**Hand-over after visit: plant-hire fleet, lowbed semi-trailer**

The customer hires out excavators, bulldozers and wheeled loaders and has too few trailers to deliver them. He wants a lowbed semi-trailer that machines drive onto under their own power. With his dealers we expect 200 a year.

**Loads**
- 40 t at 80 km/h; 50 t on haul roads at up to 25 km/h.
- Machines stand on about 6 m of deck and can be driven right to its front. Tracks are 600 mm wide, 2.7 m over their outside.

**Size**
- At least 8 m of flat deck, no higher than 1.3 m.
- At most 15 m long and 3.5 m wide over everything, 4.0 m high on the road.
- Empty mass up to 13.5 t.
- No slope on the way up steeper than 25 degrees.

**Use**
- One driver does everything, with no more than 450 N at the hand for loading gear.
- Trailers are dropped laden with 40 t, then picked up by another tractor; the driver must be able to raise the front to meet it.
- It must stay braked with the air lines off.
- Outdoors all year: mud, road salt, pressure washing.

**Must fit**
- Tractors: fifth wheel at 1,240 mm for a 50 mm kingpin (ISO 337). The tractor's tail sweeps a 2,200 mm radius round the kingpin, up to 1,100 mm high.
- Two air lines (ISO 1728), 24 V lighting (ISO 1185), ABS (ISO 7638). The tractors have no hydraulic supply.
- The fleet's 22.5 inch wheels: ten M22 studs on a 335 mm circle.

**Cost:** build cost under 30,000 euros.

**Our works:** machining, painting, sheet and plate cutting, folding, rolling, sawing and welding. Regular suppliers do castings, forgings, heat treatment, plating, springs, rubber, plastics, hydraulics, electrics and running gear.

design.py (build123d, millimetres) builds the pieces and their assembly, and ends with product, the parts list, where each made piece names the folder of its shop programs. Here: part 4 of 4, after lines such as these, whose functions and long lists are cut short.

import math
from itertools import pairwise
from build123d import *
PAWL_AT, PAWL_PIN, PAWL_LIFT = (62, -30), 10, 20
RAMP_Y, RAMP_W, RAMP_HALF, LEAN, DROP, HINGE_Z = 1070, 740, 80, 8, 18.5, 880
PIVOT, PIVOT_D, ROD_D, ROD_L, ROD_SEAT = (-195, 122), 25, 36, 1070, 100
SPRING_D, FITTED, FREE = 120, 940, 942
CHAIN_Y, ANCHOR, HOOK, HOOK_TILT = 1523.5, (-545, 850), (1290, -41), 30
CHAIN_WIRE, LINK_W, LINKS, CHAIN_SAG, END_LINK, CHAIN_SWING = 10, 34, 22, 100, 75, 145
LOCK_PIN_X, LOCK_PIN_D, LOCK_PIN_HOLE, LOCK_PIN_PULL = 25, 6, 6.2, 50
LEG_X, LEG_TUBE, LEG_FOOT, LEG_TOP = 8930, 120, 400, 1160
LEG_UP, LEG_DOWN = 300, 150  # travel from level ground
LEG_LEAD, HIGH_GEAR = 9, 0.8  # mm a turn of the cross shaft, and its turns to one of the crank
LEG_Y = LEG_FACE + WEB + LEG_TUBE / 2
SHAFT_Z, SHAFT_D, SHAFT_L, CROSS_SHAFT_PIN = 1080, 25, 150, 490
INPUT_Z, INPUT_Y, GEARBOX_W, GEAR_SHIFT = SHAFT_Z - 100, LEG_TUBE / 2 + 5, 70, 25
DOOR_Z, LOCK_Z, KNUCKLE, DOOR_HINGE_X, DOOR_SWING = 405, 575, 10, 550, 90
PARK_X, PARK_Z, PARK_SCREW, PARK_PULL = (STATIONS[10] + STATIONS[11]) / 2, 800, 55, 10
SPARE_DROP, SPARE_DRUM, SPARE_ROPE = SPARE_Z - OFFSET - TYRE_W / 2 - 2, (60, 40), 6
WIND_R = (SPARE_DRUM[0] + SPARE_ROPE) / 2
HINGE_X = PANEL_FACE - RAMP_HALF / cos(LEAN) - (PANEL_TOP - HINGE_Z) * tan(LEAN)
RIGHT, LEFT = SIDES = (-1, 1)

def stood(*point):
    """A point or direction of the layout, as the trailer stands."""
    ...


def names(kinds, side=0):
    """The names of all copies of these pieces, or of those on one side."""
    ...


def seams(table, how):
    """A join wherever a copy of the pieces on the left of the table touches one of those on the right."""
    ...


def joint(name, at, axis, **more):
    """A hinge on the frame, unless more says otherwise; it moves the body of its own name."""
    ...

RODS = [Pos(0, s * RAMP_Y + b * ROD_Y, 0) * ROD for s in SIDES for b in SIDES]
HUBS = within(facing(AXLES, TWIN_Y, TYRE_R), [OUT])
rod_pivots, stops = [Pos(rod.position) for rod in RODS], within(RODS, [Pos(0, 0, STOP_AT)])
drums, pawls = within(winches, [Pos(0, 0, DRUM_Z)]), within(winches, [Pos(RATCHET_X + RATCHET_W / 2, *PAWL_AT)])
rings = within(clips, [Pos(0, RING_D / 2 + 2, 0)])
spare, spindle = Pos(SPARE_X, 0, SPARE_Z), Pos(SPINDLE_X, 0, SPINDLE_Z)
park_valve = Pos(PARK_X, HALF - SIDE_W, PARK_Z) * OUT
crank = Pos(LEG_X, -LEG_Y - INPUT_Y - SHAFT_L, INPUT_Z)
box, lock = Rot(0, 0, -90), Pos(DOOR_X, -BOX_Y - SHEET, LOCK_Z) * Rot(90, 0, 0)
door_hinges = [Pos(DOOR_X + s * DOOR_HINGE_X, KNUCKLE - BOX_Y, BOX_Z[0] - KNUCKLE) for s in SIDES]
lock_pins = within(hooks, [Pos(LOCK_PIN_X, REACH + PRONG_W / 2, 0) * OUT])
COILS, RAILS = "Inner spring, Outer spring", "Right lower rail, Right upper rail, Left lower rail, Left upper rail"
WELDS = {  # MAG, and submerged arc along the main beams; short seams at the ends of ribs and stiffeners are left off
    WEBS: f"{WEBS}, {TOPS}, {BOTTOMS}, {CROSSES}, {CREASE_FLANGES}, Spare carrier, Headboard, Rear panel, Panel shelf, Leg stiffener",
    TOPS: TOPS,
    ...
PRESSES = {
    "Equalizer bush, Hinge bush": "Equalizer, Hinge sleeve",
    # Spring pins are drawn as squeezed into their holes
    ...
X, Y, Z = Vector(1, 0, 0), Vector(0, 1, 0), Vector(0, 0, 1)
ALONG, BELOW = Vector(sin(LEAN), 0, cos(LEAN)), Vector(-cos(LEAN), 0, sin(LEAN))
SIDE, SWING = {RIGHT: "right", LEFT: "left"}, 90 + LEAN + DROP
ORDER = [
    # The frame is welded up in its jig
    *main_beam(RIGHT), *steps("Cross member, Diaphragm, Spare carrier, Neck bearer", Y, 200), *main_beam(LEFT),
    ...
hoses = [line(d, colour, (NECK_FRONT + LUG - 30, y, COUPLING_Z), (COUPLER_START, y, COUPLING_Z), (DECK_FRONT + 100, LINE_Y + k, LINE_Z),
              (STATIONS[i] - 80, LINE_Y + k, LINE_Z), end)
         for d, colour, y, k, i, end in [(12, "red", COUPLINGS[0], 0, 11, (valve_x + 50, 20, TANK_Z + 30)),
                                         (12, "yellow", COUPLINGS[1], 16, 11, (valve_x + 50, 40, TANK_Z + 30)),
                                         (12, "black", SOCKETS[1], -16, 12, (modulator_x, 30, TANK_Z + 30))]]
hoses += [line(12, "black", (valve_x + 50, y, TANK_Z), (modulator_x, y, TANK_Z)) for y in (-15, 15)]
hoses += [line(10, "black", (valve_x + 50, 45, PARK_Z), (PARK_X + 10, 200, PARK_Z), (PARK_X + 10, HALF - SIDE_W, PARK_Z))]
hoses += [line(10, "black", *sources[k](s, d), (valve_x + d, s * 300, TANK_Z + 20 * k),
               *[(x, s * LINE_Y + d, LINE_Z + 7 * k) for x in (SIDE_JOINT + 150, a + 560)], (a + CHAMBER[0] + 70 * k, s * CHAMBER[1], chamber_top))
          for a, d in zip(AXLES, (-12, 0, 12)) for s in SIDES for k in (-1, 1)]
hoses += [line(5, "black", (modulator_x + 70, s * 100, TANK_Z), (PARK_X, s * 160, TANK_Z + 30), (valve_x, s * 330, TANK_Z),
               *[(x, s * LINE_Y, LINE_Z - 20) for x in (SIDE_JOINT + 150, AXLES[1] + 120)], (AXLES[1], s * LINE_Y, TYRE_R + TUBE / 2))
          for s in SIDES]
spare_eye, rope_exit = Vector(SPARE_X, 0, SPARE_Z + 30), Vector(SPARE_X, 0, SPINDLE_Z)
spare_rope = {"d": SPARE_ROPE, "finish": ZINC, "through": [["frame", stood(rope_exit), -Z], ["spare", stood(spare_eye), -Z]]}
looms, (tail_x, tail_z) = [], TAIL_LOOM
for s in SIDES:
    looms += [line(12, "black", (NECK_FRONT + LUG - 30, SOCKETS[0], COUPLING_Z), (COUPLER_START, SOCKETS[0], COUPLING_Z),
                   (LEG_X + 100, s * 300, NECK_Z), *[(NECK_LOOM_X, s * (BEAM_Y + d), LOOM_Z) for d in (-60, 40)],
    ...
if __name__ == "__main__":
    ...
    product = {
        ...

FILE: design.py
        "joins": seams(WELDS, "weld") + seams(PRESSES, "press") + seams({"Door stay": "Stay end"}, "crimp")
        + [["Wheel-13", "Spare hanger-1", "rests"]],
        "joints": [
            # A lock pin's balls hold it until its button is pressed; drawn out, it hangs on its lanyard
            *[joint(f"{SIDE[s]} pin", pin.position, Y * s, type="slide", on=f"{SIDE[s]} ramp", range=[0, LOCK_PIN_PULL], comes_out=True)
              for s, pin in zip(SIDES, lock_pins)],
            *[joint(f"{SIDE[s]} chain", (ANCHOR[0], s * CHAIN_Y, ANCHOR[1]), Y, slack=True, after={f"{SIDE[s]} pin": LOCK_PIN_PULL}) for s in SIDES],
            # A ramp is swung by hand, and ends with its tip on the ground
            *[joint(f"{SIDE[s]} ramp", (HINGE_X, s * RAMP_Y, HINGE_Z), -Y, range=[0, SWING],
                    after={f"{SIDE[s]} pin": LOCK_PIN_PULL, f"{SIDE[s]} chain": CHAIN_SWING}) for s in SIDES],
            *[joint(f"rod {j}", rod.position, -Y) for j, rod in enumerate(RODS, 1)],
            *[joint(f"stop {j}", stop.position, -ALONG, type="slide", on=f"rod {j}") for j, stop in enumerate(stops, 1)],
            *[joint(f"wheel {j}", hub.position, Y) for j, hub in enumerate(HUBS, 1)],
            # The crank slides its own shaft between the two gears; the cross shaft joins the outputs, which wind the legs
            joint("crank", crank.position, -Y, type="turn-slide", range={"slide": [0, GEAR_SHIFT]}, holds_by=["Leg input-1", "Leg housing-1"]),
            joint("cross shaft", (LEG_X, 0, SHAFT_Z), -Y, holds_by=["Leg shaft-1", "Leg housing-1"]),
            # Wound out past level ground, the legs jack the neck up
            *[joint(f"{SIDE[s]} leg", (LEG_X, s * LEG_Y, LEG_FOOT), Z, type="slide", range=[-LEG_DOWN, LEG_UP],
                    holds_by=names("Leg ram, Leg housing, Slave housing", s)) for s in SIDES],
            joint("spare winch", spindle.position, -Y, holds_by=names("Winch spindle, Spare winch")),
            joint("spare", rope_exit, -Z, type="cord", range=[0, SPARE_DROP]),
            joint("park knob", park_valve.position, Y, type="slide", range=[0, PARK_PULL], holds_by=names("Park knob, Park valve")),
            *[joint(f"pawl {j}", pawl.position, X * SIDES[(j - 1) % 2], range=[0, PAWL_LIFT], holds_by="hand") for j, pawl in enumerate(pawls, 1)],
            *[joint(f"drum {j}", drum.position, X, after={f"pawl {j}": PAWL_LIFT}, holds_by=[f"Winch drum-{j}", f"Winch pawl-{j}"])
              for j, drum in enumerate(drums, 1)],
            *[joint(f"ring {j}", ring.position, X, slack=True) for j, ring in enumerate(rings, 1)],
            joint("door", door_hinges[0].position, X, range=[0, DOOR_SWING], after={"lock": 90}, holds_by="hand"),
            joint("lock", lock.position, Y, on="door", range=[0, 90], holds_by=names("Lock handle, Lock case"))],
        "stops": [*[{"joint": f"{SIDE[s]} ramp", "at": 0, "between": names("Ramp tread", s) + ["Rear panel-1"]} for s in SIDES],
                  {"joint": "door", "at": 0, "between": names("Box door, Box roof")}],
        "slings": [[name, "frame", "door"] for name in names("Door stay")],
        # The gears and screws lie inside the legs
        "couples": [{"follows": "cross shaft", "drive": "crank.turn", "ratio": HIGH_GEAR, "between": ["Leg shaft-1", "Leg input-1"]},
                    *[{"follows": f"{SIDE[s]} leg", "drive": "cross shaft", "ratio": LEG_LEAD / 360, "between": names("Leg ram, Leg shaft", s)}
                      for s in SIDES],
                    {"follows": "spare", "drive": "spare winch", "ratio": math.radians(WIND_R), "drum": "Winch spindle-1"}],
        "loops": [{"between": [f"stop {j + 1}", f"{SIDE[SIDES[j // 2]]} ramp"], "at": stood(stop.position), "axis": stood(Y)}
                  for j, stop in enumerate(stops)],
        "springs": [{"copy": f"{kind}-{j}", "from": [f"rod {j}", stood(rod.position + ALONG * ROD_SEAT)],
                     "to": [f"stop {j}", stood(rod.position + ALONG * (ROD_SEAT + FITTED))]}
                    for kind in COILS.split(", ") for j, rod in enumerate(RODS, 1)],
        "rolls": {"along": stood(X), "wheels": [[f"wheel {j + 1}", f"Tyre-{2 * j + 2}"] for j in range(6)]},
        "cables": hoses + looms + [spare_rope],
        "order": ORDER,
        "show": [{"move": {"right pin": LOCK_PIN_PULL, "left pin": LOCK_PIN_PULL}, "seconds": 0.2},
                 {"move": {"right chain": CHAIN_SWING, "left chain": CHAIN_SWING}, "seconds": 0.6},
                 {"move": {"right ramp": SWING, "left ramp": SWING}, "seconds": 1.8},
                 {"move": {"right ramp": 0, "left ramp": 0}, "seconds": 1.4},
                 {"move": {"right chain": 0, "left chain": 0}, "seconds": 0.6},
                 {"move": {"right pin": 0, "left pin": 0}, "seconds": 0.2},
                 # The legs come up once a tractor stands under the neck
                 {"move": {"crank.slide": GEAR_SHIFT}, "seconds": 0.2},
                 {"move": {"crank.turn": 360 * LEG_UP / LEG_LEAD / HIGH_GEAR}, "light": True, "seconds": 1.2},
                 {"move": {"roll": 1200}, "seconds": 1.2}],
        # The 60 t machine stands on the front 6 m of the deck, for 15 t an axle, which the tyres take to 25 km/h; at road speed they take 45 t
        "carries": [{"on": names("Deck plate")[2:], "newtons": 60000 * 9.81}],
        "spec": {"size": [13540, 3105, 3730], "grams": 11900000, "volts": 24}}
